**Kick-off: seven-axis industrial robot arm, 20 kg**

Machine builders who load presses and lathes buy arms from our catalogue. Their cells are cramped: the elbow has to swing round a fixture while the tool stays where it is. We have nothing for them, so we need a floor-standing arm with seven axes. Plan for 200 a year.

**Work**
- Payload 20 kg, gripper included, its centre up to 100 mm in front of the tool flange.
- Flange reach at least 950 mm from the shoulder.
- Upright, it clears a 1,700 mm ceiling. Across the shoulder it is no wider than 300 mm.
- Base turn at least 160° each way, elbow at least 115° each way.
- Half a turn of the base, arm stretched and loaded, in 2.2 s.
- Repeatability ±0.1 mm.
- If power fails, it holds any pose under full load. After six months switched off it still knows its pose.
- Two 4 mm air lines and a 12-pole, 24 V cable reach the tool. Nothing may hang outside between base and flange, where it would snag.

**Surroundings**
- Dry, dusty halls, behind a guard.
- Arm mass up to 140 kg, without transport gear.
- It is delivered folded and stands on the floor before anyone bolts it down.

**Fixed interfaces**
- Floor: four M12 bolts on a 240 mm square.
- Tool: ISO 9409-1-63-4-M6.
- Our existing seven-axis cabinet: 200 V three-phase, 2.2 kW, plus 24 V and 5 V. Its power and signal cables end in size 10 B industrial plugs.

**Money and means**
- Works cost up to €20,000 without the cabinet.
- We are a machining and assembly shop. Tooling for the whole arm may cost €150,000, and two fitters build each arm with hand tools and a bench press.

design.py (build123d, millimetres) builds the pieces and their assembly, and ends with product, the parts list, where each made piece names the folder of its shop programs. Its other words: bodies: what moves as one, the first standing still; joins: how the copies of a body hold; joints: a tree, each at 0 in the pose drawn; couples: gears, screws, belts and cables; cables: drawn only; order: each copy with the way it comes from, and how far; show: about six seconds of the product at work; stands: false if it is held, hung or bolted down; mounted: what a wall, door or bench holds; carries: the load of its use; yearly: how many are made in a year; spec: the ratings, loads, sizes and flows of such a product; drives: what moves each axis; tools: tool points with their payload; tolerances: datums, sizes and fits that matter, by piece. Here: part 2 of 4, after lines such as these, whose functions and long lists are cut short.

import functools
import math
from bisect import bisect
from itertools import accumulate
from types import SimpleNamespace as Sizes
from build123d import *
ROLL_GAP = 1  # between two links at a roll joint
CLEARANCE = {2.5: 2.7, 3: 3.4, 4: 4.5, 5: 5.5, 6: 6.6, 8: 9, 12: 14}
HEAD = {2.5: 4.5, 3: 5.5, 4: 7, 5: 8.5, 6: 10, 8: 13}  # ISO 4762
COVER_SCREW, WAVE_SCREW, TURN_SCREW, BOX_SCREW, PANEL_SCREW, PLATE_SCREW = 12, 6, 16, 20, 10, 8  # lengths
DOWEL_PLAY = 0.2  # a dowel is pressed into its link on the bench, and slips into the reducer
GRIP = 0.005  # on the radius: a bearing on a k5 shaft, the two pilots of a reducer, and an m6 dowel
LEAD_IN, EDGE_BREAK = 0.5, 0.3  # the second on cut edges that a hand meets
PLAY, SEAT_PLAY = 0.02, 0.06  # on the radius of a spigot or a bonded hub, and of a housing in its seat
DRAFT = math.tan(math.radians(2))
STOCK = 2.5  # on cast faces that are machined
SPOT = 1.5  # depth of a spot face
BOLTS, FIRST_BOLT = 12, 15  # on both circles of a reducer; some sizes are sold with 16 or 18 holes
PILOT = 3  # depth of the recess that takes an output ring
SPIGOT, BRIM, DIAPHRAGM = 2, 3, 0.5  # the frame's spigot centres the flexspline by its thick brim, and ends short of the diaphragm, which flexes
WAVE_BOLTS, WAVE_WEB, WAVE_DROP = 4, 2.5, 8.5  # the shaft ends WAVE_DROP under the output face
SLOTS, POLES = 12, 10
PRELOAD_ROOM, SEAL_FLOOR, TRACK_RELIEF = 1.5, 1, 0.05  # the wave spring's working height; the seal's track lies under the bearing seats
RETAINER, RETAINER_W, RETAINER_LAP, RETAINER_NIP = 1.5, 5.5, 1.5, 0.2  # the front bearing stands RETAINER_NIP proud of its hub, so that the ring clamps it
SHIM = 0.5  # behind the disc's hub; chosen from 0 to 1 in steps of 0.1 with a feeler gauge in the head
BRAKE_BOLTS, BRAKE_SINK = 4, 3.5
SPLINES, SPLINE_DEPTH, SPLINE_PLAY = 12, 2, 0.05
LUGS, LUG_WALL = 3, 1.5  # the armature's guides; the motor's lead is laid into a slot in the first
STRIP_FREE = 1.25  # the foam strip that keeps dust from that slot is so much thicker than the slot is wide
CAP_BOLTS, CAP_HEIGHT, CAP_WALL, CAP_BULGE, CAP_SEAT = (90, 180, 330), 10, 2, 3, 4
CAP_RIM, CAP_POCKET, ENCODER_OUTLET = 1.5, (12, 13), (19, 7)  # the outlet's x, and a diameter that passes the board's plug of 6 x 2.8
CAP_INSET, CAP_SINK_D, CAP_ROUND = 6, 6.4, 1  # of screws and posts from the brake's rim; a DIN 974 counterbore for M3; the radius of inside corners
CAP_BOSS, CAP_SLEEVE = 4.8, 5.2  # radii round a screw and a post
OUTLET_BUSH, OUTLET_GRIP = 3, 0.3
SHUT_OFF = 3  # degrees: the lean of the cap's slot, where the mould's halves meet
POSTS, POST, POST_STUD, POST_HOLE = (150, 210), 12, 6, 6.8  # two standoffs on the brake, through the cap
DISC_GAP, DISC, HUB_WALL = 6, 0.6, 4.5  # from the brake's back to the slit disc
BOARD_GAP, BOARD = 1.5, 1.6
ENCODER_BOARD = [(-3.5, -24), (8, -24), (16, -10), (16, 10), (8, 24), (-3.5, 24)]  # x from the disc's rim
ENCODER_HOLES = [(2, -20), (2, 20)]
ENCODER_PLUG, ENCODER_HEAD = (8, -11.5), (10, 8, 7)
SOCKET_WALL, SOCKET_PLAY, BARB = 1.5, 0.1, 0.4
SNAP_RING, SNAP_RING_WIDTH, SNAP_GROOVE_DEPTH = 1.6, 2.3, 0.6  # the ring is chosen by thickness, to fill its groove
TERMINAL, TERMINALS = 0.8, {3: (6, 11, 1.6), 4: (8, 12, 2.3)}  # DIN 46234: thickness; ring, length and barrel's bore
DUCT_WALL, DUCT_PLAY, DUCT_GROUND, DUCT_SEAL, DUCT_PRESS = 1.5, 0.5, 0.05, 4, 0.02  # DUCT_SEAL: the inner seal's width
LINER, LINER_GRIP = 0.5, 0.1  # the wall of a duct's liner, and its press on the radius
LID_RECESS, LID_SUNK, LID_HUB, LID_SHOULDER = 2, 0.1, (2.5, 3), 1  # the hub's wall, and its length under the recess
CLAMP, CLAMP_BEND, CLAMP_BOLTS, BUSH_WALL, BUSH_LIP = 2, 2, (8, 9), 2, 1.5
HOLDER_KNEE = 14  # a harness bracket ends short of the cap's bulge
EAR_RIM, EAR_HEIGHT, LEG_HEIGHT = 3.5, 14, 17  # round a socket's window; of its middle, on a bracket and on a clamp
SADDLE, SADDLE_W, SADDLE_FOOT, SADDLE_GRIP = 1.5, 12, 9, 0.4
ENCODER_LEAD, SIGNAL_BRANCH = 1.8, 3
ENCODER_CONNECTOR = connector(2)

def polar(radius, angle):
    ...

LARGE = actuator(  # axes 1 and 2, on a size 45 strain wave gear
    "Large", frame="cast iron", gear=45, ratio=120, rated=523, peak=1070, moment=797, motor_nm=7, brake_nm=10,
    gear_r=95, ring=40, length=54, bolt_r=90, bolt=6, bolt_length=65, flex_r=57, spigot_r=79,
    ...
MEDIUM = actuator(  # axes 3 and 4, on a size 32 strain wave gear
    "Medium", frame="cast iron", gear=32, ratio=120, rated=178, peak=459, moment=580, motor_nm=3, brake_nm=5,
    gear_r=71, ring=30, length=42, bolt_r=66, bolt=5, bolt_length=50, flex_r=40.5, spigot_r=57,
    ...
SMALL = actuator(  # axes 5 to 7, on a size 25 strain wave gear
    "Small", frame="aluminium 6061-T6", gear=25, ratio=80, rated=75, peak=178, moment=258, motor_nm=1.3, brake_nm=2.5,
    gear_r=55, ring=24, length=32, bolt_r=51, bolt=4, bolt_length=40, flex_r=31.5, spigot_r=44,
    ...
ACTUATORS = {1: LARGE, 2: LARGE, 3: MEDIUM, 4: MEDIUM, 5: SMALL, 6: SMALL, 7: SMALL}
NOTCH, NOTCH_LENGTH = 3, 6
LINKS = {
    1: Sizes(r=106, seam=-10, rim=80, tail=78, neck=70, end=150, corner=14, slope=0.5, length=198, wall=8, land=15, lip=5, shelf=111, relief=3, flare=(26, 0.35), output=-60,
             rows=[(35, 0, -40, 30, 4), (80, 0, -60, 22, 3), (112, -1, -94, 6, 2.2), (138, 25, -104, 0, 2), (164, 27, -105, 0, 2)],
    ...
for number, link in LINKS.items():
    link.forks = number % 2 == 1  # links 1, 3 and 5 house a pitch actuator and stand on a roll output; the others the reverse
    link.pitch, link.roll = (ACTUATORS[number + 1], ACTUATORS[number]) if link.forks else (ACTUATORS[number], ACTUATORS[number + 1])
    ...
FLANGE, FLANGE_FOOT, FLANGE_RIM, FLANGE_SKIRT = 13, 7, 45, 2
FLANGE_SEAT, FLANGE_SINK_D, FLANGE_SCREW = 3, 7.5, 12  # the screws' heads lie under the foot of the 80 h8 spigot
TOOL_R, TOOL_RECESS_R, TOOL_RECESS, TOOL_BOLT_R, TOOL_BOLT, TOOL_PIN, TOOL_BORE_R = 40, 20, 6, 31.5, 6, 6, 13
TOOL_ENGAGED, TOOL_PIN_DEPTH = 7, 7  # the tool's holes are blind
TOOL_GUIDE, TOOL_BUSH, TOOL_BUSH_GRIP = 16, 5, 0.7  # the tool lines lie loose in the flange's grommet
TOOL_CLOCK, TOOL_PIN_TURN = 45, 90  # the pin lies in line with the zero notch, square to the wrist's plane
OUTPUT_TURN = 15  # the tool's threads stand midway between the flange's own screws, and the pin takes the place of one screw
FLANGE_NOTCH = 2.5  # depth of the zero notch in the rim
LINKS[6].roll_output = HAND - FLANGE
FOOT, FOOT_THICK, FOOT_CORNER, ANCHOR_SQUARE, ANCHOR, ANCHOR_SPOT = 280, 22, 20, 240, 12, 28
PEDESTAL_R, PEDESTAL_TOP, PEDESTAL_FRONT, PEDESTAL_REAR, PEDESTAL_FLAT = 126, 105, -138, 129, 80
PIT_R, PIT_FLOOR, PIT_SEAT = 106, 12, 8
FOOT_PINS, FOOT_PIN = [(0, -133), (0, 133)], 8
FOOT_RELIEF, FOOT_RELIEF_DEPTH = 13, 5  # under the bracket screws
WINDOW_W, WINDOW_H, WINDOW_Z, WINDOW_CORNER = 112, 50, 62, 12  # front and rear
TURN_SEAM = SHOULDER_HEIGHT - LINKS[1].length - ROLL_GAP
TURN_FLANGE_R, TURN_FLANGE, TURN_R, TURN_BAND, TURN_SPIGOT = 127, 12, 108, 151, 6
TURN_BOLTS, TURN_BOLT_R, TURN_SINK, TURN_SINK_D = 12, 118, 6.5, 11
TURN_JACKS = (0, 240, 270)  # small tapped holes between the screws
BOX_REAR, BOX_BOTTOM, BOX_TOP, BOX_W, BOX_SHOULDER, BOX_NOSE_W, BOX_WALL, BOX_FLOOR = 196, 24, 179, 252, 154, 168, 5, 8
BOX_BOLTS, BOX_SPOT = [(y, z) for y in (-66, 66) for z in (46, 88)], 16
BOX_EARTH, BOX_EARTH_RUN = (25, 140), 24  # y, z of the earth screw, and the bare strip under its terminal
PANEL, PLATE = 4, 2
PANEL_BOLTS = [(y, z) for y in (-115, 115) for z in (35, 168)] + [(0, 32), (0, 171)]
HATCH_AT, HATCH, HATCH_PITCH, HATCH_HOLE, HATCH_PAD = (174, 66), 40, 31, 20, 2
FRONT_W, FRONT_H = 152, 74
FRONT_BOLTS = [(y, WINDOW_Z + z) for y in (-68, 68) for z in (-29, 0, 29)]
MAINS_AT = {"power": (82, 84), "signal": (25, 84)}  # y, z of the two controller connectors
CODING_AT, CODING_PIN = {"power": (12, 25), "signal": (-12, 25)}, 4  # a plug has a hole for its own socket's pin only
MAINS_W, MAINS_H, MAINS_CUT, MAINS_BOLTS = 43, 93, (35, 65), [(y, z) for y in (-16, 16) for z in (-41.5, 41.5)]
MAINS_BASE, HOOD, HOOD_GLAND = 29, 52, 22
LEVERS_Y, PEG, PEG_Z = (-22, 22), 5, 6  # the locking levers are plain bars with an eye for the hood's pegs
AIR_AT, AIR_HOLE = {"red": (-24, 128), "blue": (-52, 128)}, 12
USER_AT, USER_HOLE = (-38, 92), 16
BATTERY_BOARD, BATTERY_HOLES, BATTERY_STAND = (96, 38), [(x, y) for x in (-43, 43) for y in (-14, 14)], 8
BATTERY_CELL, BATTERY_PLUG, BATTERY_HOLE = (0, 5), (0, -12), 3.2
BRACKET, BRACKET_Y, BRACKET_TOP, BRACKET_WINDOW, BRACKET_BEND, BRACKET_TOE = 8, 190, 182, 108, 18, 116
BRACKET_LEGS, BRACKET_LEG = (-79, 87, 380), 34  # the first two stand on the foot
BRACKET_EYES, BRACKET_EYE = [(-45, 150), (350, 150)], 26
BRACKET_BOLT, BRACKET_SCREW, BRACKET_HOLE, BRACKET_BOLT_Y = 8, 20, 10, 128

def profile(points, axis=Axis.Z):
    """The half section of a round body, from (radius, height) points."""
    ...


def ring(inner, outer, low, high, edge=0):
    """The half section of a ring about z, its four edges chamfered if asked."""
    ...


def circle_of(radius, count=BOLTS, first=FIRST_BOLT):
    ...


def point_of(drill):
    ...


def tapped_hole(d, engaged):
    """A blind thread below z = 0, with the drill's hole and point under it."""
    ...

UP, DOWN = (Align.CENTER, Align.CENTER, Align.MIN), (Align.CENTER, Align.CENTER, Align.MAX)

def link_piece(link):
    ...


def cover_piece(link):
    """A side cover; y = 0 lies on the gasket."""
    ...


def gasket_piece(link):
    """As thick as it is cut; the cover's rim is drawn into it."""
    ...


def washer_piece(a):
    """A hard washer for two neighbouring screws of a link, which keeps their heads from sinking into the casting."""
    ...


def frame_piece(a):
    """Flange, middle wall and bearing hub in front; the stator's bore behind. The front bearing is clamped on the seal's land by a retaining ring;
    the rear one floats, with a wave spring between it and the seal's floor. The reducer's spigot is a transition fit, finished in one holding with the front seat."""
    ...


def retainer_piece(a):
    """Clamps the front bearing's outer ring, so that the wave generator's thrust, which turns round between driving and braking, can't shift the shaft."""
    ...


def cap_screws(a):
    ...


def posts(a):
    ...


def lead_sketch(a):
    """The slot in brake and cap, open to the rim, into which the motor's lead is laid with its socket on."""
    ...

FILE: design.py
def cap_slot(a):
    with BuildPart() as slot:
        extrude(Pos(0, 0, a.core) * lead_sketch(a), -CAP_HEIGHT - 1, taper=-SHUT_OFF)
    return slot.part


def cap_room(a):
    """The hollow of a rear cap, which leaves a boss round each screw and a sleeve round each post."""
    rim = a.body_r - 0.3 - CAP_RIM
    with BuildPart() as room:
        with BuildSketch(Plane(origin=(0, 0, a.core), x_dir=(1, 0, 0), z_dir=(0, 0, -1))) as mouth:
            Circle(rim)
            for turns, boss in ((CAP_BOLTS, CAP_BOSS), (POSTS, CAP_SLEEVE)):
                with Locations([Rot(0, 0, -turn) * Pos(a.body_r, 0) for turn in turns]):
                    SlotCenterToCenter(2 * CAP_INSET, 2 * boss, mode=Mode.SUBTRACT)
            fillet([corner for corner in mouth.vertices() if abs(math.hypot(corner.X, corner.Y) - rim) < 0.01 and corner.Y], 1.5 * CAP_ROUND)
        extrude(amount=CAP_HEIGHT - CAP_WALL, taper=1)
        fillet(room.edges().group_by(Axis.Z)[0], CAP_ROUND)
    return room.part


def cap_piece(a):
    """The rear cap, with a bulge over the encoder's head, a slot and a hole for the two leads and a sleeve round each post; its mouth guides the duct's tail."""
    r, inside, mouth, lean = a.body_r - 0.3, a.rear + CAP_WALL, a.duct_r + DUCT_PLAY, DRAFT * CAP_HEIGHT / 2
    with BuildPart() as cap:
        revolve(profile([(r, a.core), (r - lean, a.rear), (mouth, a.rear), (mouth + 0.05, inside - 0.8), (mouth + 0.8, inside), (mouth + 0.8, a.core)]), Axis.Z)
        fillet(cap.edges().group_by(Axis.Z)[0].sort_by(SortBy.LENGTH)[-1], CAP_ROUND + CAP_RIM)
        add(cap_room(a), mode=Mode.SUBTRACT)
        with BuildSketch(Plane(origin=(0, -a.disc_r - 2, a.rear), x_dir=(1, 0, 0), z_dir=(0, 0, -1))):
            RectangleRounded(CAP_POCKET[0] + 2 * CAP_WALL, CAP_POCKET[1] + 2 * CAP_WALL, 1.5 * CAP_ROUND + CAP_WALL)
        extrude(amount=CAP_BULGE, taper=2)
        top, *flank, root = cap.edges(Select.LAST).group_by(Axis.Z)
        fillet(top + root, CAP_ROUND)
        with BuildPart(mode=Mode.SUBTRACT) as pocket:
            with BuildSketch(Plane(origin=(0, -a.disc_r - 2, inside), x_dir=(1, 0, 0), z_dir=(0, 0, -1))):
                RectangleRounded(*CAP_POCKET, 1.5 * CAP_ROUND)
            extrude(amount=CAP_BULGE, taper=2)
            fillet(pocket.edges().group_by(Axis.Z)[0], CAP_ROUND)
        with Locations([(x, y, a.core - CAP_SEAT) for x, y in cap_screws(a)]):
            Cone(CAP_SINK_D / 2 + lean, CAP_SINK_D / 2, CAP_HEIGHT, align=DOWN, mode=Mode.SUBTRACT)
            Hole(CLEARANCE[3] / 2, CAP_SEAT + 1)
        with Locations([(x, y, a.core) for x, y in posts(a)]):
            Cone(POST_HOLE / 2 + lean, POST_HOLE / 2, CAP_HEIGHT, align=DOWN, mode=Mode.SUBTRACT)
        add(cap_slot(a), mode=Mode.SUBTRACT)
        with Locations((*a.outlet_at, inside)):
            Cylinder(ENCODER_OUTLET[1] / 2, CAP_WALL, align=DOWN, mode=Mode.SUBTRACT)
    return cap.part


def duct_piece(a):
    """A ground precision tube that turns with the output: it keeps the cables off the spinning shaft and is the inner seal's track.
    The long chamfer at its tail opens the seal's lip."""
    inner, outer, top = a.duct_r - DUCT_WALL, a.duct_r - DUCT_GROUND, a.length - LID_SHOULDER
    with BuildPart() as duct:
        revolve(profile([(inner, a.rear - 0.5), (inner + 0.4, a.rear - 1), (outer - 0.7, a.rear - 1), (outer, a.rear + 1), (outer, top - 0.3), (outer - 0.3, top), (inner, top)]), Axis.Z)
    return duct.part


def lid_piece(a):
    """Shuts the reducer's grease room: it is bonded into the output's recess, and the duct is pressed into its hub."""
    c, inner, bore, rim = 0.3, a.duct_r - DUCT_WALL, a.duct_r - DUCT_GROUND - DUCT_PRESS, a.lid_r - PLAY
    top, under, shoulder = a.length - LID_SUNK, a.length - LID_RECESS, a.length - LID_SHOULDER
    hub, low = a.duct_r + LID_HUB[0], under - LID_HUB[1]
    with BuildPart() as lid:
        revolve(profile([(inner, shoulder), (inner, top - 0.6), (inner + 0.6, top), (rim, top), (rim, under + c), (rim - c, under),
                         (hub, under), (hub, low), (bore + c, low), (bore, low + c), (bore, shoulder)]), Axis.Z)
    return lid.part


def folded(plate, leg, knee):
    """A plate on z = 0 whose edge at y = knee is bent up into a leg; the leg's sketch has the height for its y."""
    with BuildPart() as part:
        extrude(plate, CLAMP)
        roots = [face for face in part.faces().filter_by(Axis.Y) if abs(face.center().Y - knee) < 0.01]
        revolve(roots, Axis((0, knee, CLAMP + CLAMP_BEND), (-1, 0, 0)), 90)
        extrude(Plane.XZ.offset(CLAMP_BEND - knee) * leg, CLAMP, dir=(0, -1, 0))
    return part.part


def ear_sketch(sockets, height, low=None):
    """An ear with a window for each (x, connector); it runs down to low, if that is given."""
    with BuildSketch() as ears:
        for x, size in sockets:
            top = height + size.h / 2 + EAR_RIM
            with Locations((x, top)):
                Rectangle(size.w + 2 * EAR_RIM, size.h + 2 * EAR_RIM if low is None else top - low, align=(Align.CENTER, Align.MAX))
        fillet([corner for corner in ears.vertices() if corner.Y > height], 2)
        for x, size in sockets:
            with Locations((x, height)):
                Rectangle(size.w + 2 * SOCKET_PLAY, size.h + 2 * SOCKET_PLAY, mode=Mode.SUBTRACT)
    return ears.sketch


def clamp_feet(a):
    """The clamp's two screws, the half width of its arm there, and the y where its leg begins."""
    feet, edge = [circle_of(a.out_bolt_r)[k] for k in CLAMP_BOLTS], HEAD[a.out_bolt] / 2 + 1
    return feet, feet[1][0] + edge, feet[1][1] - edge


def clamp_sockets(a):
    """The leg carries the sockets of the next actuator, far enough out for the branches' two bends."""
    onward = MEDIUM if a is LARGE else SMALL
    x = math.ceil(0.45 * a.bundle + 6 * onward.lead)
    return [(x, onward.connector), (-x, ENCODER_CONNECTOR)]


def clamp_sketch(a):
    (feet, wide, knee), boss = clamp_feet(a), a.bush_r + BUSH_WALL + 5
    with BuildSketch() as plate:
        Circle(boss)
        Polygon((boss, 0), (-boss, 0), (-wide, feet[1][1]), (-wide, knee), (wide, knee), (wide, feet[1][1]), align=None)
        Circle(a.bush_r + BUSH_WALL, mode=Mode.SUBTRACT)
        with Locations(feet):
            Circle(CLEARANCE[a.out_bolt] / 2, mode=Mode.SUBTRACT)
    return plate.sketch


def clamp_leg(a, low=CLAMP + CLAMP_BEND):
    """A T whose bar is low in the middle, where the harness passes over it."""
    sockets, wide = clamp_sockets(a), clamp_feet(a)[1]
    (right, motor), (left, encoder) = sockets
    under, top = LEG_HEIGHT - motor.h / 2 - EAR_RIM, LEG_HEIGHT - motor.h / 2 + 2
    with BuildSketch() as leg:
        with Locations((0, low)):
            Rectangle(2 * wide, top - low, align=(Align.CENTER, Align.MIN))
        with Locations((left, under)):
            Rectangle(right - left, top - under, align=Align.MIN)
        with Locations((right, LEG_HEIGHT)):
            Rectangle(motor.w + 2, motor.h + 2, mode=Mode.SUBTRACT)
        with Locations((left, LEG_HEIGHT)):
            Rectangle(encoder.w + 2, encoder.h + 2, mode=Mode.SUBTRACT)
        add(ear_sketch(sockets, LEG_HEIGHT, under))
    return leg.sketch


def clamp_piece(a):
    """An arm from under two of a pitch output's screws to the middle of the joint's eye; its bush guides the harness, and its leg holds the ends of two branches."""
    return folded(clamp_sketch(a), clamp_leg(a), clamp_feet(a)[2])


def on_bracket(x, y):
    """A place behind an actuator, seen from its harness bracket."""
    return -y, -x


def bracket_sockets(a):
    """Each socket stands in line with its lead's outlet."""
    return [(on_bracket(*a.lead_at)[0], a.connector), (on_bracket(*a.outlet_at)[0], ENCODER_CONNECTOR)]


def saddle_screws(a):
    return [(side * (a.saddle_r + SADDLE + SADDLE_FOOT / 2), a.saddle_at) for side in (1, -1)]


def holder_sketch(a):
    """A fork round the duct's mouth, with a prong for each ear; its stem carries the saddle."""
    (left, motor), (right, encoder) = bracket_sockets(a)
    holes, pad = [on_bracket(*at) for at in posts(a)], a.saddle_r + SADDLE + SADDLE_FOOT + 1
    (x, y), end, root = max(holes), a.saddle_at + SADDLE_W / 2 + 3, HOLDER_KNEE + 14
    waist = [(x + 5, y + 2), (pad, y + 12), (pad, end)] if end > y + 20 else [(x + 5, y + 1), (x, y + 5), (pad, y + 5)]
    with BuildSketch() as plate:
        for side, at, wide in ((-1, -left, motor.w / 2 + EAR_RIM), (1, right, encoder.w / 2 + EAR_RIM)):
            outline = [(0, a.duct_r + 12), (0.6 * a.duct_r, a.duct_r + 12), (at - wide, root), (at - wide, HOLDER_KNEE), (at + wide, HOLDER_KNEE), (at + wide, root + 8), *waist, (0, waist[-1][1])]
            Polygon(*[(side * u, v) for u, v in outline[::side]], align=None)
        with Locations(holes):
            Circle(CLEARANCE[3] / 2, mode=Mode.SUBTRACT)
        with Locations(saddle_screws(a)):
            Circle(1.5, mode=Mode.SUBTRACT)
    return plate.sketch


def holder_leg(a, low=CLAMP + CLAMP_BEND):
    return ear_sketch(bracket_sockets(a), EAR_HEIGHT, low)


def holder_piece(a):
    """The harness bracket, on the two posts of a pitch actuator or of actuator 1: it clamps the harness and carries that actuator's sockets."""
    return folded(holder_sketch(a), holder_leg(a), HOLDER_KNEE)


# ================================================================ Actuator pieces that are bought
def raceway(a, grow):
    """The crossed rollers' ridge between the output ring and the outer ring."""
    z, half = (a.ring + 4) / 2, (a.bolt_r - a.out_r) * 0.3
    return [(a.out_r + grow, z - half), (a.out_r + grow + half, z), (a.out_r + grow, z + half)]


def gear_housing_piece(a):
    """The hat-shaped flexspline: the crossed-roller bearing's outer ring clamps its brim, and its diaphragm and tube stand free."""
    inner, top = a.flex_r - 1, a.length - LID_RECESS - 1
    with BuildPart() as housing:
        revolve(profile([(a.spigot_r + LEAD_IN, 0), (a.gear_r, 0), (a.gear_r, a.ring - 1), (a.gear_r - 1, a.ring), (a.out_r + 0.4, a.ring), *raceway(a, 0.4)[::-1],
                         (a.out_r + 0.4, BRIM), (a.flex_r, BRIM), (a.flex_r, top), (inner, top), (inner, BRIM - DIAPHRAGM), (a.spigot_r, BRIM - DIAPHRAGM), (a.spigot_r, LEAD_IN)]), Axis.Z)
        with Locations((0, 0, a.ring)):
            with PolarLocations(a.bolt_r, BOLTS, FIRST_BOLT):
                Hole(CLEARANCE[a.bolt] / 2, a.ring + 1)
    return housing.part


def output_thread(a):
    return a.out_bolt_length - a.floor + 3


def gear_output_piece(a):
    """The circular spline, which is the crossed-roller bearing's inner ring."""
    with BuildPart() as output:
        revolve(profile([(a.flex_r + 0.3, 4), (a.out_r, 4), *raceway(a, 0), (a.out_r, a.length - LEAD_IN), (a.out_r - LEAD_IN, a.length),
                         (a.lid_r, a.length), (a.lid_r, a.length - LID_RECESS), (a.flex_r + 0.3, a.length - LID_RECESS)]), Axis.Z)
        with Locations((0, 0, a.length)):
            with PolarLocations(a.out_bolt_r, BOLTS, FIRST_BOLT):
                Hole(a.out_bolt / 2, output_thread(a))
            with Locations((0, -a.out_bolt_r)):
                Hole((a.dowel + DOWEL_PLAY) / 2, a.dowel_length / 2 + 1)
    return output.part


def wave_generator_piece(a):
    """The elliptical plug in its thin ball bearing; its web shuts the duct's seal in."""
    outer, top, low = a.flex_r - 1.3, a.length - LID_RECESS - 1, max(a.length / 2, a.clip_z + RETAINER + 2.5)
    with BuildPart() as plug:
        revolve(profile([(a.bore_r, a.shaft_end), (a.collar_r, a.shaft_end), (a.collar_r, a.shaft_end - 2), (a.collar_r + 1, a.shaft_end - 2), (a.collar_r + 1, low), (outer, low), (outer, top), (a.collar_r + 1, top),
                         (a.collar_r + 1, a.shaft_end + WAVE_WEB), (a.bore_r, a.shaft_end + WAVE_WEB)]), Axis.Z)
        with Locations((0, 0, a.shaft_end + WAVE_WEB)):
            with PolarLocations(a.wave_bolt_r, WAVE_BOLTS, 45):
                Hole(CLEARANCE[3] / 2, WAVE_WEB + 0.1)
    return plug.part


def plain_ring(inner, outer, low, high, edge=0):
    with BuildPart() as part:
        revolve(ring(inner, outer, low, high, edge), Axis.Z)
    return part.part


def bearing_ring_piece(bore, rim, w, outer):
    """One ring of a shaft bearing; the shields, and the balls that lie in the inner ring's groove, count to the outer one."""
    thick = 0.3 * (rim - bore)
    split_r, land = bore + thick, rim - thick
    race = lambda play: [(split_r + play, 0.7 * w), (split_r + play - thick / 2, 0.6 * w), (split_r + play - thick / 2, 0.4 * w), (split_r + play, 0.3 * w)]
    with BuildPart() as part:
        if outer:
            revolve(profile([(split_r + 0.1, 0.6), (land, 0.6), (land, 0), (rim - 0.3, 0), (rim, 0.3), (rim, w - 0.3), (rim - 0.3, w),
                             (land, w), (land, w - 0.6), (split_r + 0.1, w - 0.6), *race(0.1)]), Axis.Z)
        else:
            revolve(ring(bore, split_r, 0, w, 0.3), Axis.Z)
            revolve(profile(race(0)), Axis.Z, mode=Mode.SUBTRACT)
    return part.part


def front_bearing_piece(a, outer):
    return bearing_ring_piece(a.shaft_r, a.bearing_r, a.bearing_w, outer)


def rear_bearing_piece(a, outer):
    return bearing_ring_piece(a.tail_r, a.rear_r, a.bearing_w, outer)


def lip_seal(track, bore, w):
    """Its case is drawn into the bore; its lip, toward the grease at +z, as it sits on the track."""
    wall = min((bore - track) / 4, 1.5)
    with BuildPart() as seal:
        revolve(profile([(bore + 0.1, 0), (bore + 0.1, w), (bore - wall, w), (bore - wall, 1.5), (track + 1.6 * wall, 1.5), (track + 1.2 * wall, w - 0.6), (track + 0.4, w - 0.6),
                         (track - PLAY, w - 1.4), (track + 0.7, 0)]), Axis.Z)
    return seal.part


def oil_seal_piece(a):
    """Between frame and shaft."""
    return lip_seal(a.shaft_r - TRACK_RELIEF, a.seal_r, a.seal_w)


def duct_seal_piece(a):
    """Between shaft and duct: it keeps the grease from running down the bore to brake and encoder."""
    return lip_seal(a.duct_r - DUCT_GROUND, a.duct_seal_r, DUCT_SEAL)


def liner_piece(a):
    """A length of thin PTFE tube, tight in the duct over its whole length and flared over its tail, so that the twisting harness rubs on no steel edge."""
    bore, tail, top = a.duct_r - DUCT_WALL, a.rear - 1, a.length - LID_SUNK
    outer, inner = bore + LINER_GRIP, bore - LINER
    with BuildPart() as liner:
        revolve(profile([(outer, top - 0.3), (outer - 0.3, top), (inner, top), (inner, tail + LINER), (bore + LINER, tail - LINER), (bore + 1, tail - LINER),
                         (bore + 1, tail), (bore + 0.4, tail), (outer, tail + 0.4)]), Axis.Z)
    return liner.part


def wave_spring_piece(a):
    """At the working height; free, it is twice as high. It keeps the balls of both bearings loaded, and takes none of the gear's thrust."""
    (thick, wide, waves), rim = a.spring, a.rear_r - 0.2
    rise = (PRELOAD_ROOM - thick) / 2
    rims = [Edge.make_spline([(*polar(r, turn), rise * (1 + math.cos(math.radians(waves * turn)))) for turn in range(0, 360, 15)], periodic=True) for r in (rim - wide, rim)]
    with BuildPart() as spring:
        extrude(Face.make_surface_from_curves(*rims), thick, dir=(0, 0, 1))
    return spring.part


def shim_piece(a):
    return plain_ring(a.end_r, a.shim_r, a.disc_hub - SHIM, a.disc_hub)


def snap_ring_piece(a):
    """Behind the front bearing, which so takes the wave generator's thrust both ways."""
    floor = a.shaft_r - SNAP_GROOVE_DEPTH
    with BuildPart() as clip:
        revolve(ring(floor, floor + SNAP_RING_WIDTH, a.front_z - SNAP_RING, a.front_z), Axis.Z, 345)
    return clip.part


def stator_piece(a):
    with BuildPart() as stack:
        revolve(ring(a.gap_r, a.stator_r, a.stack_top - a.stack, a.stack_top), Axis.Z)
        with PolarLocations(a.gap_r, SLOTS):
            Box(1.3 * (a.stator_r - a.gap_r), a.gap_r / 6, -2 * a.frame_end, mode=Mode.SUBTRACT)
    return stack.part


def windings_piece(a):
    """The copper in the slots, and the coil ends on both faces of the stack."""
    with BuildPart() as coils:
        for low in (a.stack_top, a.stack_top - a.stack - a.winding):
            revolve(ring(a.gap_r + 1.4, a.stator_r - 2.5, low, low + a.winding, 1), Axis.Z)
        with Locations((0, 0, a.stack_top - a.stack / 2)):
            with PolarLocations(a.gap_r + 2.6, SLOTS):
                Box(0.65 * (a.stator_r - a.gap_r) - 2.6, a.gap_r / 6, a.stack, align=(Align.MIN, Align.CENTER, Align.CENTER))
    return coils.part


def magnets_piece(a):
    with BuildPart() as magnets:
        revolve(ring(a.yoke_r, a.magnet_r, a.stack_top - a.stack, a.stack_top), Axis.Z)
        with PolarLocations(a.magnet_r, POLES):
            Box(a.magnet, 1, -2 * a.frame_end, mode=Mode.SUBTRACT)  # between the poles
    return magnets.part


def key_piece(a):
    with BuildPart() as key:
        with BuildSketch(Plane.YZ):
            SlotOverall(a.key_length, a.key, rotation=90)
        extrude(amount=a.key)
    return key.part


def brake_levels(a):
    """From the frame back: the side plate's, the lining's and the armature's rear faces."""
    return [a.frame_end - a.brake * share for share in (0.14, 0.32, 0.48)]


def encoder_screws(a):
    return [(y, -a.disc_r - x) for x, y in ENCODER_HOLES]


def lug_sketch(a, play=0):
    with BuildSketch() as lugs:
        with PolarLocations(a.lining_r + 0.5 - play, LUGS, a.lead_turn):
            Rectangle(a.lead_slot + 2 * LUG_WALL, a.lead_slot + 2 * (LUG_WALL + play), align=(Align.MIN, Align.CENTER))
    return lugs.sketch


def brake_core_piece(a):
    """Field core, spacer ring and side plate; the springs sit in the core. Three lugs take the armature's torque,
    and a slot in one of them, open only to the outside, leads the motor's wires past all that moves."""
    (plate, lining, armature), bore, wall = brake_levels(a), a.shaft_r + HUB_WALL + 0.5, a.lead_r + 3.5
    with BuildPart() as core:
        revolve(profile([(bore + 2, a.frame_end), (a.stator_r - 1.5, a.frame_end), (a.stator_r - 1.5, a.frame_end + 0.8), (a.stator_r - 0.02, a.frame_end + 0.8), (a.stator_r - 0.02, a.frame_end),
                         (a.body_r - 0.2, a.frame_end), (a.body_r - 0.2, a.core), (bore, a.core), (bore, armature - 0.2), (bore + 2, armature - 0.2), (bore + 2, a.core + 2),
                         (a.lining_r, a.core + 2), (a.lining_r, armature - 0.2), (wall, armature - 0.2), (wall, plate), (bore + 2, plate)]), Axis.Z)
        extrude(Pos(0, 0, armature - 0.2) * lug_sketch(a), plate - armature + 0.2)
        with Locations([(x, y, a.core) for x, y in encoder_screws(a)]):
            Cylinder(2.6, BOARD_GAP, align=DOWN)
            with Locations((0, 0, -BOARD_GAP)):
                Hole(1.25, 6)
        with Locations((0, 0, a.core)):
            with PolarLocations(a.brake_bolt_r, BRAKE_BOLTS, 45):
                Hole(CLEARANCE[3] / 2, a.brake)
                Hole(3.6, BRAKE_SINK)
            with Locations(*cap_screws(a), a.earth_at):
                Hole(1.5, 5.5)
            with Locations(posts(a)):
                Hole(1.5, POST_STUD + 1)
        extrude(lead_sketch(a), a.core, mode=Mode.SUBTRACT)
    return core.part


def lead_strip_piece(a):
    """A length of foam strip, pressed into the slot of brake and cap behind the motor's lead; as wide as it is sold."""
    inner = a.lead_r + a.lead / 2
    with BuildPart() as strip:
        with Locations(Rot(0, 0, a.lead_turn) * Pos(inner, 0, a.rear)):
            Box(a.body_r - 0.5 - inner, STRIP_FREE * a.lead_slot, a.frame_end - a.rear, align=(Align.MIN, Align.CENTER, Align.MIN))
    return strip.part


def make_outlet_bush():
    """A slit insert that shuts the cap's hole round the encoder's lead."""
    with BuildPart() as bush:
        add(ribbed_plug(ENCODER_OUTLET[1] / 2, OUTLET_GRIP, OUTLET_BUSH))
        with Locations((0, 0, OUTLET_BUSH)):
            Hole(ENCODER_LEAD / 2)
    return bush.part


def brake_coil_piece(a):
    with BuildPart() as coil:
        revolve(ring(a.shaft_r + HUB_WALL + 2.5, a.lining_r, a.core + 2, brake_levels(a)[2] - 0.6), Axis.Z)
        with Locations([(x, y, a.core) for x, y in encoder_screws(a)]):
            Hole(2, 5)
    return coil.part


def brake_armature_piece(a):
    """Notched for the lugs, along which it slides."""
    plate, lining, armature = brake_levels(a)
    with BuildPart() as part:
        revolve(ring(a.shaft_r + HUB_WALL + 1, a.lead_r + 3.4, armature - 0.2, lining - 0.2), Axis.Z)
        extrude(lug_sketch(a, 0.1), a.core, mode=Mode.SUBTRACT)
    return part.part


def spline_sketch(a, play=0):
    with BuildSketch() as teeth:
        Circle(a.shaft_r + 2 + play)
        with PolarLocations(a.shaft_r + 2, SPLINES):
            Rectangle(2 * (SPLINE_DEPTH + play), a.shaft_r / 4 + 2 * play)
    return teeth.sketch


def brake_hub_piece(a):
    """Keyed and bonded on the shaft; its splines run over 2 mm beyond the lining on each side."""
    with BuildPart() as hub:
        with BuildSketch(Plane.XY.offset(a.brake_hub)):
            add(spline_sketch(a))
            Circle(a.tail_r, mode=Mode.SUBTRACT)
            with Locations((a.tail_r, 0)):
                Rectangle(2 * (a.keyway_r - a.tail_r), a.key + 2 * PLAY, mode=Mode.SUBTRACT)
        extrude(amount=a.frame_end + 1 - a.brake_hub)
    return hub.part


def brake_lining_piece(a):
    """Floats on the hub's splines, so that the springs clamp it on both faces and no length of the shaft sets its gaps."""
    plate, lining, armature = brake_levels(a)
    with BuildPart() as part:
        with BuildSketch(Plane.XY.offset(lining - 0.1)):
            Circle(a.lining_r)
            add(spline_sketch(a, SPLINE_PLAY), mode=Mode.SUBTRACT)
        extrude(amount=plate - lining)
    return part.part


def slit_disc_piece(a):
    return plain_ring(a.shaft_r + 2.02, a.disc_r, a.core - DISC_GAP - DISC, a.core - DISC_GAP)


def barbs(y, z, width):
    """A catch on each long side: its face at z stands BARB beyond y, and its ramp runs out 1.5 further on."""
    with BuildPart() as catches:
        for side in (1, -1):
            extrude(Face(Wire.make_polygon([(0, side * u, v) for u, v in ((y - 0.9, z), (y + BARB, z), (y - 0.2, z + 1.5), (y - 0.9, z + 1.5))])), width / 2, both=True)
    return catches.part


def nose_sketch(size, play=0):
    """The field of 2 x 3 contacts, keyed by a cut corner."""
    with BuildSketch() as nose:
        x, y = size.w / 2 - SOCKET_WALL - play, size.h / 2 - SOCKET_WALL - play
        Polygon((-x + 1, -y), (x, -y), (x, y), (-x, y), (-x, -y + 1), align=None)
    return nose.sketch


def socket_piece(size):
    """The end of an actuator's lead, with its mouth toward +z; it snaps into an ear, whose back is z = 0."""
    with BuildPart() as socket:
        Box(size.w, size.h, 2 * size.half)
        Box(size.w + 3, size.h + 3, 1, align=DOWN)
        add(barbs(size.h / 2 + SOCKET_PLAY, CLAMP, size.w / 3))
        extrude(Pos(0, 0, size.half) * nose_sketch(size), -size.nose, mode=Mode.SUBTRACT)
        with Locations((0, 0, size.half - 1)):  # windows for the plug's latches
            Box(size.w / 3 + 1, size.h, 1.5, align=DOWN, mode=Mode.SUBTRACT)
    return socket.part


def plug_piece(size):
    """The end of a branch of the harness, small enough for every duct on its way; z = 0 lies on the socket's mouth, and the nose points to +z."""
    with BuildPart() as plug:
        Box(size.w, size.h, size.nose, align=DOWN)
        chamfer(plug.edges().group_by(Axis.Z)[0], 0.8)
        extrude(mirror(nose_sketch(size, SOCKET_PLAY), Plane.YZ, mode=Mode.PRIVATE), size.nose - 0.2, dir=(0, 0, 1))
        add(barbs(size.h / 2 - SOCKET_WALL, 1, size.w / 3))
    return plug.part


def post_piece():
    """A hexagon standoff with a stud; z = 0 lies on the brake."""
    with BuildPart() as post:
        with BuildSketch():
            RegularPolygon(2.75, 6, major_radius=False)
        extrude(amount=POST)
        Cylinder(1.5, POST_STUD, align=DOWN)
        with Locations((0, 0, POST)):
            Hole(1.5, POST_STUD)
    return post.part


def arch_sketch(a, grow=0):
    """The room under a saddle, which stands on y = 0."""
    r = a.saddle_r + grow
    with BuildSketch() as arch:
        with Locations((0, a.saddle_r)):
            Circle(r)
        Rectangle(2 * r, a.saddle_r, align=(Align.CENTER, Align.MIN))
        split(bisect_by=Plane.XZ, keep=Keep.BOTTOM)
    return arch.sketch


def saddle_piece(a):
    """A two-hole pipe saddle; it stands on z = 0, and the harness runs along y."""
    with BuildPart() as saddle:
        with BuildSketch(Plane.XZ):
            add(arch_sketch(a, SADDLE))
            Rectangle(2 * (a.saddle_r + SADDLE + SADDLE_FOOT), SADDLE, align=(Align.CENTER, Align.MIN))
            add(arch_sketch(a), mode=Mode.SUBTRACT)
        extrude(amount=SADDLE_W / 2, both=True)
        with Locations([(x, 0, SADDLE) for x, y in saddle_screws(a)]):
            Hole(CLEARANCE[3] / 2, SADDLE)
    return saddle.part


def terminal_piece(d):
    """A bare crimp ring terminal; the wire leaves along x."""
    eye, length, bore = TERMINALS[d]
    barrel = bore / 2 + TERMINAL
    with BuildPart() as terminal:
        with BuildSketch():
            Circle(eye / 2)
            Rectangle(length - 4.5, bore, align=(Align.MIN, Align.CENTER))
            Circle(d / 2 + 0.12, mode=Mode.SUBTRACT)
        extrude(amount=TERMINAL)
        with BuildSketch(Plane.YZ.offset(length)):
            with Locations((0, barrel + 0.05)):
                Circle(barrel)
                Circle(bore / 2, mode=Mode.SUBTRACT)
        extrude(amount=-5)
    return terminal.part


def lane_sizes(number):
    """The cables that arrive at the clamp of a link; 0 is the base."""
    return {lane: {"power": POWER, "signal": SIGNAL}[lane][number + 1] if lane in MAINS_AT else TOOL_LINE for lane in LANES}


def lane_place(number, lane):
    """Across and inward of the bundle's middle, in bundle radii. Each link turns the lanes so that they lie untwisted in the upright arm."""
    return tuple(Vector(LANES[lane]).rotate(Axis.Z, LANE_TURN.get(number, 0)))[:2]


def bush_piece(number):
    """A split grommet with a groove for the clamp; the greased harness slides and turns in its one wide bore."""
    a = ACTUATORS[number]
    with BuildPart() as bush:
        revolve(ring(a.bush_r, a.bush_r + BUSH_WALL + 2, -BUSH_LIP, CLAMP + BUSH_LIP, 0.7), Axis.Z)
        revolve(ring(a.bush_r + BUSH_WALL, a.bush_r + BUSH_WALL + 3, 0, CLAMP), Axis.Z, mode=Mode.SUBTRACT)
    return bush.part


def saddle_bush_piece(number):
    """A split insert, drawn into its saddle; it stands on z = 0. In a link it grips each cable in a hole of its own; in the base it only guides them."""
    a = ACTUATORS[number + 1]
    with BuildPart() as bush:
        for grow, y, length in ((SADDLE_GRIP, SADDLE_W / 2, SADDLE_W), (SADDLE, SADDLE_W / 2 + 2, 2), (SADDLE, -SADDLE_W / 2, 2)):
            extrude(Plane.XZ.offset(-y) * arch_sketch(a, grow), length, dir=(0, -1, 0))
        with BuildSketch(Plane.XZ):
            if number:
                for lane, d in lane_sizes(number).items():
                    across, inward = lane_place(number, lane)
                    with Locations((-across * a.bundle, a.saddle_r - inward * a.bundle)):
                        Circle(d / 2)
            else:
                with Locations((0, a.saddle_r)):
                    Circle(a.saddle_r - 1)
        extrude(amount=SADDLE_W, both=True, mode=Mode.SUBTRACT)
    return bush.part


def make_flange_bush():
    """Lines the tool flange's bore, and turns round the three tool lines; it stands over the duct's lid."""
    with BuildPart() as bush:
        add(ribbed_plug(TOOL_BORE_R + PLAY, TOOL_BUSH_GRIP, TOOL_BUSH))
        with Locations((0, 0, TOOL_BUSH)):
            CounterSinkHole(TOOL_GUIDE / 2, TOOL_GUIDE / 2 + 2, counter_sink_angle=90)
    return bush.part


def ribbed_plug(r, rib, length):
    """A rubber plug for a bore of radius r, with two sealing ribs that are drawn into its wall."""
    with BuildPart() as plug:
        ribs = [(r + rib * (k % 3 > 0), length * (k + 0.5) / 7) for k in range(7)]
        revolve(profile([(0, 0), (r, 0), *ribs, (r, length), (0, length)]), Axis.Z)
    return plug.part


def make_encoder_board():
    with BuildPart() as board:
        with BuildSketch():
            Polygon(*ENCODER_BOARD, align=None)
            with Locations(ENCODER_HOLES):
                Circle(CLEARANCE[2.5] / 2, mode=Mode.SUBTRACT)
        extrude(amount=BOARD)
    return board.part

def make_encoder_head():
    """LED and detector in one fork, on the board's face."""
    with BuildPart() as head:
        with Locations((2, 0, 0)):
            Box(*ENCODER_HEAD, align=UP)
        with Locations((-2, 0, DISC_GAP - BOARD_GAP - BOARD + DISC / 2)):
            Box(6, 9, DISC + 1, mode=Mode.SUBTRACT)
    return head.part


# ================================================================ Tool flange
def tool_holes():
    return circle_of(TOOL_BOLT_R, 4, TOOL_CLOCK), polar(TOOL_BOLT_R, TOOL_PIN_TURN)


def flange_screws():
    return [polar(SMALL.out_bolt_r, turn) for turn in range(FIRST_BOLT - OUTPUT_TURN, 360, 360 // BOLTS) if turn != TOOL_PIN_TURN]


def flange_dowel():
    return polar(SMALL.out_bolt_r, TOOL_PIN_TURN + OUTPUT_TURN)


def make_tool_flange():
    """ISO 9409-1-63-4-M6; z = 0 lies on output 7."""
    a, c, drill = SMALL, LEAD_IN, TOOL_PIN - 0.3
    bolts, pin = tool_holes()
    with BuildPart() as flange:
        revolve(profile([(TOOL_BORE_R, 0), (a.out_r + PLAY, 0), (a.out_r + PLAY, c - FLANGE_SKIRT), (a.out_r + PLAY + c, -FLANGE_SKIRT), (FLANGE_RIM, -FLANGE_SKIRT),
                         (FLANGE_RIM, FLANGE_FOOT - c), (FLANGE_RIM - c, FLANGE_FOOT), (TOOL_R, FLANGE_FOOT), (TOOL_R, FLANGE - c), (TOOL_R - c, FLANGE),
                         (TOOL_RECESS_R + c, FLANGE), (TOOL_RECESS_R, FLANGE - c), (TOOL_RECESS_R, FLANGE - TOOL_RECESS), (TOOL_BORE_R + 1, FLANGE - TOOL_RECESS),
                         (TOOL_BORE_R, FLANGE - TOOL_RECESS - 1)]), Axis.Z)
        with Locations((0, 0, FLANGE)):
            with Locations(flange_screws()):
                Hole(FLANGE_SINK_D / 2, FLANGE - FLANGE_SEAT)
                Hole(CLEARANCE[a.out_bolt] / 2, FLANGE + 1)
            with Locations(bolts):
                add(tapped_hole(TOOL_BOLT, TOOL_ENGAGED), mode=Mode.SUBTRACT)
            with Locations(pin):
                Hole(TOOL_PIN / 2, TOOL_PIN_DEPTH)
                Hole(drill / 2, TOOL_PIN_DEPTH + 2 - point_of(drill))
            with Locations(flange_dowel()):
                Hole(FLANGE_SINK_D / 2, FLANGE - FLANGE_FOOT)
                Hole(a.dowel / 2 - GRIP, FLANGE + 1)
        with Locations((*polar(FLANGE_RIM, TOOL_PIN_TURN), FLANGE_FOOT)):
            Hole(NOTCH / 2, FLANGE_NOTCH)
    return flange.part


# ================================================================ Base
def pedestal_sketch(z, stock=0):
    """Round at the sides, with a flat in front and one behind."""
    lean = DRAFT * (z - FOOT_THICK) / 2
    r, flat = PEDESTAL_R - lean + 1.5, PEDESTAL_FLAT - lean
    ends = [(PEDESTAL_REAR + (stock - lean if stock else 0), flat), (PEDESTAL_FRONT - (stock - lean if stock else 0), flat)]
    touch = [polar(r, math.degrees(math.atan2(y, x) + way * math.acos(r / math.hypot(x, y)))) for (x, y), way in zip(ends, (1, -1))]
    with BuildSketch(Plane.XY.offset(z)) as sketch:
        with BuildLine():
            for side in (1, -1):
                (a, b), (c, d) = ([(x, side * y) for x, y in pair] for pair in (ends, touch))
                Line(a, c)
                ThreePointArc(c, (0, side * r), d)
                Line(d, b)
            for x, y in ends:
                Line((x, y), (x, -y))
        make_face()
    return sketch.sketch


def slab(width, depth, corner, z):
    with BuildSketch(Plane.XY.offset(z)) as sketch:
        RectangleRounded(width, depth, corner)
    return sketch.sketch


def foot_sketch(z):
    lean = DRAFT * z / 2
    return slab(FOOT + 2 * (2 - lean), FOOT - 2 * lean, FOOT_CORNER - lean, z)


def pit_profile(stock):
    """The pit for actuator 1 and the harness; its mouth is the turn housing's seat."""
    top, r = PEDESTAL_TOP, PIT_R - STOCK
    cast = [(0, PIT_FLOOR), (r - 9, PIT_FLOOR), (r - DRAFT * (top - PIT_FLOOR - 6), PIT_FLOOR + 6)]
    if stock:
        return [*cast, (r + DRAFT * 10, top + 10), (0, top + 10)]
    return [*cast, (r - DRAFT * PIT_SEAT, top - PIT_SEAT), (PIT_R, top - PIT_SEAT), (PIT_R, top - LEAD_IN), (PIT_R + LEAD_IN, top), (0, top)]


def window_sketch(x):
    with BuildSketch(Plane.YZ.offset(x)) as sketch:
        with Locations((0, WINDOW_Z)):
            RectangleRounded(WINDOW_W, WINDOW_H, WINDOW_CORNER)
    return sketch.sketch


def anchors():
    return [(x * ANCHOR_SQUARE / 2, y * ANCHOR_SQUARE / 2) for x in (-1, 1) for y in (-1, 1)]


def bracket_bolts():
    return [(x, side * BRACKET_BOLT_Y) for side in (-1, 1) for x in BRACKET_LEGS[:2]]


def facing_x(x, way):
    """A plane across x whose normal points along way, and whose y is up."""
    return Plane(origin=(x, 0, 0), x_dir=(0, way, 0), z_dir=(way, 0, 0))


def make_base():
    with BuildPart() as base:
        loft([foot_sketch(0), foot_sketch(FOOT_THICK)], ruled=True)
        loft([pedestal_sketch(FOOT_THICK), pedestal_sketch(PEDESTAL_TOP)], ruled=True)
        revolve(profile(pit_profile(0)), Axis.Z, mode=Mode.SUBTRACT)
        extrude(window_sketch(0), FOOT, both=True, mode=Mode.SUBTRACT)
        with Locations((0, 0, FOOT_THICK)):
            with Locations(anchors()):
                Hole(CLEARANCE[ANCHOR] / 2, FOOT_THICK + 1)
                Cylinder(ANCHOR_SPOT / 2, 2 * SPOT, mode=Mode.SUBTRACT)
            with Locations(FOOT_PINS):
                Hole(FOOT_PIN / 2, FOOT_THICK + 1)
            with Locations(bracket_bolts()):
                Hole(BRACKET_BOLT / 2, FOOT_THICK + 1)
        with Locations(bracket_bolts()):
            Cylinder(FOOT_RELIEF / 2, FOOT_RELIEF_DEPTH, align=UP, mode=Mode.SUBTRACT)
            with Locations((0, 0, FOOT_RELIEF_DEPTH)):
                Cone(FOOT_RELIEF / 2, 0, FOOT_RELIEF / 2 / math.tan(math.radians(118 / 2)), align=UP, mode=Mode.SUBTRACT)
        with Locations((0, 0, PEDESTAL_TOP)):
            with PolarLocations(TURN_BOLT_R, TURN_BOLTS, 180 / TURN_BOLTS):
                add(tapped_hole(6, TURN_SCREW - TURN_FLANGE + TURN_SINK), mode=Mode.SUBTRACT)
        with Locations(facing_x(PEDESTAL_REAR, 1)):
            with Locations(BOX_BOLTS):
                add(tapped_hole(6, BOX_SCREW - BOX_FLOOR), mode=Mode.SUBTRACT)
        with Locations(facing_x(PEDESTAL_FRONT, -1)):
            with Locations(FRONT_BOLTS):
                add(tapped_hole(4, PLATE_SCREW - PLATE), mode=Mode.SUBTRACT)
    return base.part


def turn_housing_profile():
    a, c, low, top = LARGE, LEAD_IN, PEDESTAL_TOP - TURN_SPIGOT, PEDESTAL_TOP + TURN_FLANGE
    shoulder = TURN_SEAM + ROLL_GAP + PILOT - a.length - a.flange
    inside = [(a.gear_r + 1 + c, TURN_SEAM), (a.gear_r + 1, TURN_SEAM - c), (a.gear_r + 1, shoulder), (a.body_r + c, shoulder), (a.body_r, shoulder - c),
              (a.body_r, shoulder - a.seat), (a.gear_r - 1, shoulder - a.seat - 10), (a.gear_r - 1, low)]
    spigot = PIT_R - SEAT_PLAY
    outside = [(spigot - c, low), (spigot, low + c), (spigot, PEDESTAL_TOP), (TURN_FLANGE_R - EDGE_BREAK, PEDESTAL_TOP), (TURN_FLANGE_R, PEDESTAL_TOP + EDGE_BREAK),
               (TURN_FLANGE_R, top - 1), (TURN_FLANGE_R - 1, top),
               (TURN_R + 2, top), (TURN_R + 2, TURN_BAND - 1), (TURN_R, TURN_BAND + 1), (TURN_R, TURN_SEAM - 1), (TURN_R - 1, TURN_SEAM)]
    return inside, outside, shoulder


def make_turn_housing():
    a = LARGE
    inside, outside, shoulder = turn_housing_profile()
    with BuildPart() as housing:
        revolve(profile(inside + outside), Axis.Z)
        with Locations((0, 0, PEDESTAL_TOP + TURN_FLANGE)):
            with PolarLocations(TURN_BOLT_R, TURN_BOLTS, 180 / TURN_BOLTS):
                CounterBoreHole(CLEARANCE[6] / 2, TURN_SINK_D / 2, TURN_SINK, TURN_FLANGE)
            with Locations([polar(TURN_BOLT_R, turn) for turn in TURN_JACKS]):
                Cylinder(3, TURN_FLANGE, align=DOWN, mode=Mode.SUBTRACT)
        with Locations((0, -TURN_R, TURN_SEAM)):
            Hole(NOTCH / 2, NOTCH_LENGTH)
        with Locations((0, 0, shoulder)):
            with PolarLocations(a.bolt_r, BOLTS, FIRST_BOLT):
                add(tapped_hole(a.bolt, a.bolt_length - a.ring - a.flange), mode=Mode.SUBTRACT)
    return housing.part


def box_section(x, inset=0):
    """The connector box across x: a narrow nose, flaring to its full width at the shoulder."""
    lean = DRAFT * (BOX_REAR - x) / 2 + inset
    flare = max(BOX_SHOULDER - x, 0) / (BOX_SHOULDER - PEDESTAL_REAR)
    with BuildSketch(Plane.YZ.offset(x)) as sketch:
        with Locations((0, (BOX_TOP + BOX_BOTTOM) / 2 - 2 * flare)):
            RectangleRounded(BOX_W - (BOX_W - BOX_NOSE_W) * flare - 2 * lean, BOX_TOP - BOX_BOTTOM - 2 * lean - 4 * flare, 20 - inset)
    return sketch.sketch


def box_room(rear):
    """The inside of the box up to an x, with a boss for each panel screw."""
    with BuildPart() as room:
        loft([box_section(PEDESTAL_REAR + BOX_FLOOR + SPOT, BOX_WALL + 4), box_section(BOX_SHOULDER + 3, BOX_WALL), box_section(rear, BOX_WALL)], ruled=True)
        with BuildSketch(facing_x(PEDESTAL_REAR, 1)):
            for y, z in PANEL_BOLTS:
                outward = math.degrees(math.atan2(math.copysign(1, z - (BOX_TOP + BOX_BOTTOM) / 2), y and math.copysign(1, y)))
                with Locations(Location((y, z), outward) * Pos(8, 0)):
                    SlotCenterToCenter(16, 15)
        extrude(amount=rear + 1 - PEDESTAL_REAR, taper=1, mode=Mode.SUBTRACT)
    return room.part


def box_outside(stock=0):
    """The box with the hatch's pad; stock: on the nose, the rim and the pad."""
    rear, top = BOX_REAR + stock, BOX_TOP + HATCH_PAD
    with BuildPart() as outside:
        loft([box_section(x) for x in (PEDESTAL_REAR - stock, BOX_SHOULDER, rear)], ruled=True)
        loft([Face(Wire.make_polygon([(x, HATCH_AT[1] + side * (HATCH / 2 + grow), z) for side, z in ((-1, BOX_TOP - 4), (1, BOX_TOP - 4), (1, pad), (-1, pad))]))
              for x, grow, pad in ((HATCH_AT[0] - HATCH / 2 - 1, 1, top + 0.6 * stock), (rear, 2, top + stock))], ruled=True)
    return outside.part


def hatch_screws():
    return [(HATCH_AT[0] + x * HATCH_PITCH / 2, HATCH_AT[1] + y * HATCH_PITCH / 2) for x in (-1, 1) for y in (-1, 1)]


def make_connector_box():
    with BuildPart() as box:
        add(box_outside())
        add(box_room(BOX_REAR + 1), mode=Mode.SUBTRACT)
        extrude(window_sketch(PEDESTAL_REAR), BOX_FLOOR + 4, mode=Mode.SUBTRACT)
        with Locations(facing_x(PEDESTAL_REAR + BOX_FLOOR, 1)):
            with Locations(BOX_BOLTS):
                Hole(CLEARANCE[6] / 2, BOX_FLOOR + 1)
                Cylinder(BOX_SPOT / 2, SPOT + 1, align=UP, mode=Mode.SUBTRACT)
        with BuildSketch(facing_x(PEDESTAL_REAR + BOX_FLOOR, 1)):
            with Locations((BOX_EARTH[0], BOX_EARTH[1] - BOX_EARTH_RUN / 2)):
                SlotCenterToCenter(BOX_EARTH_RUN, BOX_SPOT, rotation=90)
        extrude(amount=SPOT + 1, mode=Mode.SUBTRACT)
        with Locations(facing_x(PEDESTAL_REAR + BOX_FLOOR, 1)):
            with Locations(BOX_EARTH):
                Hole(2, BOX_FLOOR + 1)
        with Locations(facing_x(BOX_REAR, 1)):
            with Locations(PANEL_BOLTS):
                add(tapped_hole(4, PANEL_SCREW - PANEL), mode=Mode.SUBTRACT)
        with Locations((0, 0, BOX_TOP + HATCH_PAD)):
            with Locations(HATCH_AT):
                Hole(HATCH_HOLE / 2, 12)
            with Locations(hatch_screws()):
                Hole(2, 12)
    return box.part


def make_connector_panel():
    """Its x runs along the robot's y, its y is the height above the floor."""
    with BuildPart() as panel:
        with BuildSketch():
            with Locations((0, (BOX_TOP + BOX_BOTTOM) / 2)):
                RectangleRounded(BOX_W - 2, BOX_TOP - BOX_BOTTOM - 2, 19)
            with Locations(PANEL_BOLTS):
                Circle(CLEARANCE[4] / 2, mode=Mode.SUBTRACT)
            with Locations(list(MAINS_AT.values())):  # Han 10 B cut-outs
                RectangleRounded(*MAINS_CUT, 3, mode=Mode.SUBTRACT)
                with Locations(MAINS_BOLTS):
                    Circle(2, mode=Mode.SUBTRACT)
            with Locations(list(AIR_AT.values())):
                Circle(AIR_HOLE / 2 + 0.2, mode=Mode.SUBTRACT)
            with Locations(USER_AT):
                Circle(USER_HOLE / 2 + 0.2, mode=Mode.SUBTRACT)
        extrude(amount=PANEL)
    return panel.part


def make_front_plate():
    with BuildPart() as plate:
        with BuildSketch():
            with Locations((0, WINDOW_Z)):
                RectangleRounded(FRONT_W, FRONT_H, 4)
                with Locations(BATTERY_HOLES):
                    Circle(CLEARANCE[3] / 2, mode=Mode.SUBTRACT)
            with Locations(FRONT_BOLTS):
                Circle(CLEARANCE[4] / 2, mode=Mode.SUBTRACT)
        extrude(amount=PLATE)
    return plate.part


def make_hatch_plate():
    with BuildPart() as plate:
        with BuildSketch():
            RectangleRounded(HATCH, HATCH, 4)
            with GridLocations(HATCH_PITCH, HATCH_PITCH, 2, 2):
                Circle(CLEARANCE[4] / 2, mode=Mode.SUBTRACT)
        extrude(amount=PLATE)
    return plate.part


def make_battery_board():
    with BuildPart() as board:
        with BuildSketch():
            Rectangle(*BATTERY_BOARD)
            with Locations(BATTERY_HOLES):
                Circle(BATTERY_HOLE / 2, mode=Mode.SUBTRACT)
            with Locations(BATTERY_CELL):
                with Locations((-23.25, 6), (23.25, -6)):  # the AA holder's fixing holes
                    Circle(1.3, mode=Mode.SUBTRACT)
        extrude(amount=BOARD)
    return board.part


def make_backup_battery():
    """An AA lithium cell in its holder, on the board's face."""
    with BuildPart() as battery:
        Box(57, 17, 10, align=UP)
        with Locations((0, 0, 9)):
            Cylinder(7.25, 50.5, rotation=(0, 90, 0))
    return battery.part


def make_standoff():
    with BuildPart() as standoff:
        with BuildSketch():
            RegularPolygon(2.75, 6, major_radius=False)
            Circle(1.5, mode=Mode.SUBTRACT)
        extrude(amount=BATTERY_STAND)
    return standoff.part


def peg_sketch(z):
    with BuildSketch(Plane.YZ) as pegs:
        with Locations([(y, z) for y in LEVERS_Y]):
            Circle(PEG / 2)
    return pegs.sketch


def mains_socket_piece(lane):
    """Han 10 B bulkhead housing with its insert, coding pin and two locking levers; z = 0 lies on the panel.
    Behind the insert a strain relief frame clamps the trunk."""
    with BuildPart() as socket:
        extrude(slab(MAINS_W, MAINS_H, 4, 0), 4)
        extrude(slab(MAINS_W, 73, 5, 4), MAINS_BASE - 4)
        extrude(slab(MAINS_CUT[0] - 1, MAINS_CUT[1] - 1, 3, 0), -PANEL - 8)
        extrude(slab(34, 60, 3, MAINS_BASE), -10, mode=Mode.SUBTRACT)
        with Locations((*CODING_AT[lane], MAINS_BASE - 10)):
            Cylinder(CODING_PIN / 2, 9, align=UP)
        with Locations([(x, y, MAINS_BASE - 14) for x in (-MAINS_W / 2 - 1, MAINS_W / 2 + 1) for y in LEVERS_Y]):
            Box(2, 12, 26, align=UP)
        extrude(peg_sketch(MAINS_BASE + PEG_Z), MAINS_W, both=True, mode=Mode.SUBTRACT)
        with Locations(MAINS_BOLTS):
            Hole(CLEARANCE[4] / 2, 5)
    return socket.part


def mains_hood_piece(lane):
    """Han 10 B hood with a coded insert and a top gland; z = 0 lies on the socket's rim."""
    with BuildPart() as hood:
        extrude(slab(34, 60, 3, 0), -10)
        with Locations(CODING_AT[lane]):
            Cylinder(CODING_PIN / 2 + 0.2, 10, align=DOWN, mode=Mode.SUBTRACT)
        loft([slab(MAINS_W, 73, 5, 0), slab(MAINS_W, 73, 5, HOOD - 20), slab(MAINS_W - 4, 50, 12, HOOD)], ruled=True)
        extrude(peg_sketch(PEG_Z), MAINS_W / 2 + 2 * BARB, both=True)
        with BuildSketch(Plane.XY.offset(HOOD)):
            RegularPolygon(17, 6, major_radius=False)
        extrude(amount=8)
        with Locations((0, 0, HOOD + 8)):
            Cone(16, 13, HOOD_GLAND - 8, align=UP)
    return hood.part


def bulkhead_piece(hole, out):
    """A panel fitting with a hexagon outside and a threaded tail; z = 0 lies on the panel."""
    with BuildPart() as fitting:
        with BuildSketch():
            RegularPolygon(hole / 2 + 2.5, 6, major_radius=False)
        extrude(amount=5)
        Cylinder(hole / 2 + 0.5, out, align=UP)
        Cylinder(hole / 2, PANEL + 9, align=DOWN)
        with Locations((0, 0, out)):
            Hole(hole / 2 - 2.5, 8)
    return fitting.part


def nut_piece(hole):
    with BuildPart() as nut:
        with BuildSketch():
            RegularPolygon(hole / 2 + 2.5, 6, major_radius=False)
            Circle(hole / 2, mode=Mode.SUBTRACT)
        extrude(amount=4)
    return nut.part


def coupler_piece(d, length):
    """A fitting on a loose end of the tool lines, which enter at z = 0."""
    with BuildPart() as coupler:
        revolve(profile([(0, 0), (d / 2 - 1.5, 0), (d / 2, 3), (d / 2, length * 0.55), (d / 2 - 1, length * 0.55), (d / 2 - 1, length), (1.5, length), (1.5, length - 5), (0, length - 5)]), Axis.Z)
    return coupler.part


# ================================================================ Transport brackets
def bracket_sketch(foot_z):
    """The upright face, with two windows for a fork; the legs that stand on the foot end at foot_z."""
    first, last = BRACKET_LEGS[0] - BRACKET_LEG / 2, BRACKET_LEGS[-1] + BRACKET_LEG / 2
    with BuildSketch() as sketch:
        with Locations((first, BRACKET_WINDOW)):
            Rectangle(last - first, BRACKET_TOP - BRACKET_WINDOW, align=Align.MIN)
        for x, low in zip(BRACKET_LEGS, (foot_z, foot_z, 0)):
            with Locations((x, low)):
                Rectangle(BRACKET_LEG, BRACKET_WINDOW - low, align=(Align.CENTER, Align.MIN))
        fillet([v for v in sketch.vertices() if v.Y > BRACKET_WINDOW - 1 and (v.Y > BRACKET_TOP - 1 or first + 1 < v.X < last - 1)], 10)
        with Locations(BRACKET_EYES):
            Circle(BRACKET_EYE / 2, mode=Mode.SUBTRACT)
    return sketch.sketch


def bracket_piece(side):
    """side: 1 for the bracket at +y, -1 for its mirror image."""
    knee_y, knee_z = BRACKET_Y - BRACKET_BEND, FOOT_THICK + BRACKET + BRACKET_BEND
    with BuildPart() as bracket:
        extrude(Plane.XZ.offset(-BRACKET_Y) * bracket_sketch(knee_z), BRACKET, dir=(0, 1, 0))
        for x in BRACKET_LEGS[:2]:
            with BuildSketch(Plane.YZ.offset(x)):
                with Locations((knee_y, knee_z)):
                    Circle(BRACKET_BEND + BRACKET)
                    Circle(BRACKET_BEND, mode=Mode.SUBTRACT)
                    Rectangle(40, 40, align=(Align.MIN, Align.MAX), mode=Mode.INTERSECT)
                with Locations((BRACKET_TOE, FOOT_THICK)):
                    Rectangle(knee_y - BRACKET_TOE, BRACKET, align=Align.MIN)
            extrude(amount=BRACKET_LEG / 2, both=True)
            with Locations((x, BRACKET_BOLT_Y, FOOT_THICK + BRACKET)):
                Hole(BRACKET_HOLE / 2, BRACKET)
        folds = bracket.edges().filter_by_position(Axis.Y, knee_y - 0.1, knee_y + 0.1) + bracket.edges().filter_by_position(Axis.Z, knee_z - 0.1, knee_z + 0.1)
        chamfer([edge for edge in bracket.edges() if edge.length > BRACKET + 0.1 and edge not in folds], EDGE_BREAK)
        if side < 0:
            mirror(about=Plane.XZ, mode=Mode.REPLACE)
    return bracket.part


# ================================================================ Standard parts
@functools.cache
def cap_screw(d, length):
    """ISO 4762."""
    with BuildPart() as screw:
        Cylinder(d / 2, length, align=DOWN)
        Cylinder(HEAD[d] / 2, d, align=UP)
        with BuildSketch(Plane.XY.offset(d)):
            RegularPolygon(0.4 * d, 6, major_radius=False)
        extrude(amount=-0.55 * d, mode=Mode.SUBTRACT)
    return screw.part


def button_screw(d, length, head, high):
    """ISO 7380."""
    with BuildPart() as screw:
        revolve(profile([(0, -length), (d / 2, -length), (d / 2, 0), (head / 2, 0), (head / 2, 0.2 * high), (0.4 * head, 0.7 * high), (0.22 * head, high), (0, high)]), Axis.Z)
        with BuildSketch(Plane.XY.offset(high)):
            RegularPolygon(0.3 * d, 6, major_radius=False)
        extrude(amount=-0.7 * high, mode=Mode.SUBTRACT)
    return screw.part


def screw_plug(d, length):
    """ISO 4026."""
    with BuildPart() as plug:
        add(pin(d, length, DOWN))
        with BuildSketch():
            RegularPolygon(d / 4, 6, major_radius=False)
        extrude(amount=-length / 2, mode=Mode.SUBTRACT)
    return plug.part


def pin(d, length, align=UP):
    with BuildPart() as part:
        Cylinder(d / 2, length, align=align)
        chamfer(part.edges().filter_by(GeomType.CIRCLE), d / 10)
    return part.part


# ================================================================ One function a piece
def make_link_1(): return link_piece(LINKS[1])
def make_cover_1(): return cover_piece(LINKS[1])
def make_gasket_1(): return gasket_piece(LINKS[1])
def make_link_2(): return link_piece(LINKS[2])
def make_cover_2(): return cover_piece(LINKS[2])
def make_gasket_2(): return gasket_piece(LINKS[2])
def make_link_3(): return link_piece(LINKS[3])
def make_cover_3(): return cover_piece(LINKS[3])
def make_gasket_3(): return gasket_piece(LINKS[3])
def make_link_4(): return link_piece(LINKS[4])
def make_cover_4(): return cover_piece(LINKS[4])
def make_gasket_4(): return gasket_piece(LINKS[4])
def make_link_5(): return link_piece(LINKS[5])
def make_cover_5(): return cover_piece(LINKS[5])
def make_gasket_5(): return gasket_piece(LINKS[5])
def make_link_6(): return link_piece(LINKS[6])
def make_cover_6(): return cover_piece(LINKS[6])
def make_gasket_6(): return gasket_piece(LINKS[6])
def make_large_frame(): return frame_piece(LARGE)
def make_large_retaining_ring(): return retainer_piece(LARGE)
def make_large_link_washer(): return washer_piece(LARGE)
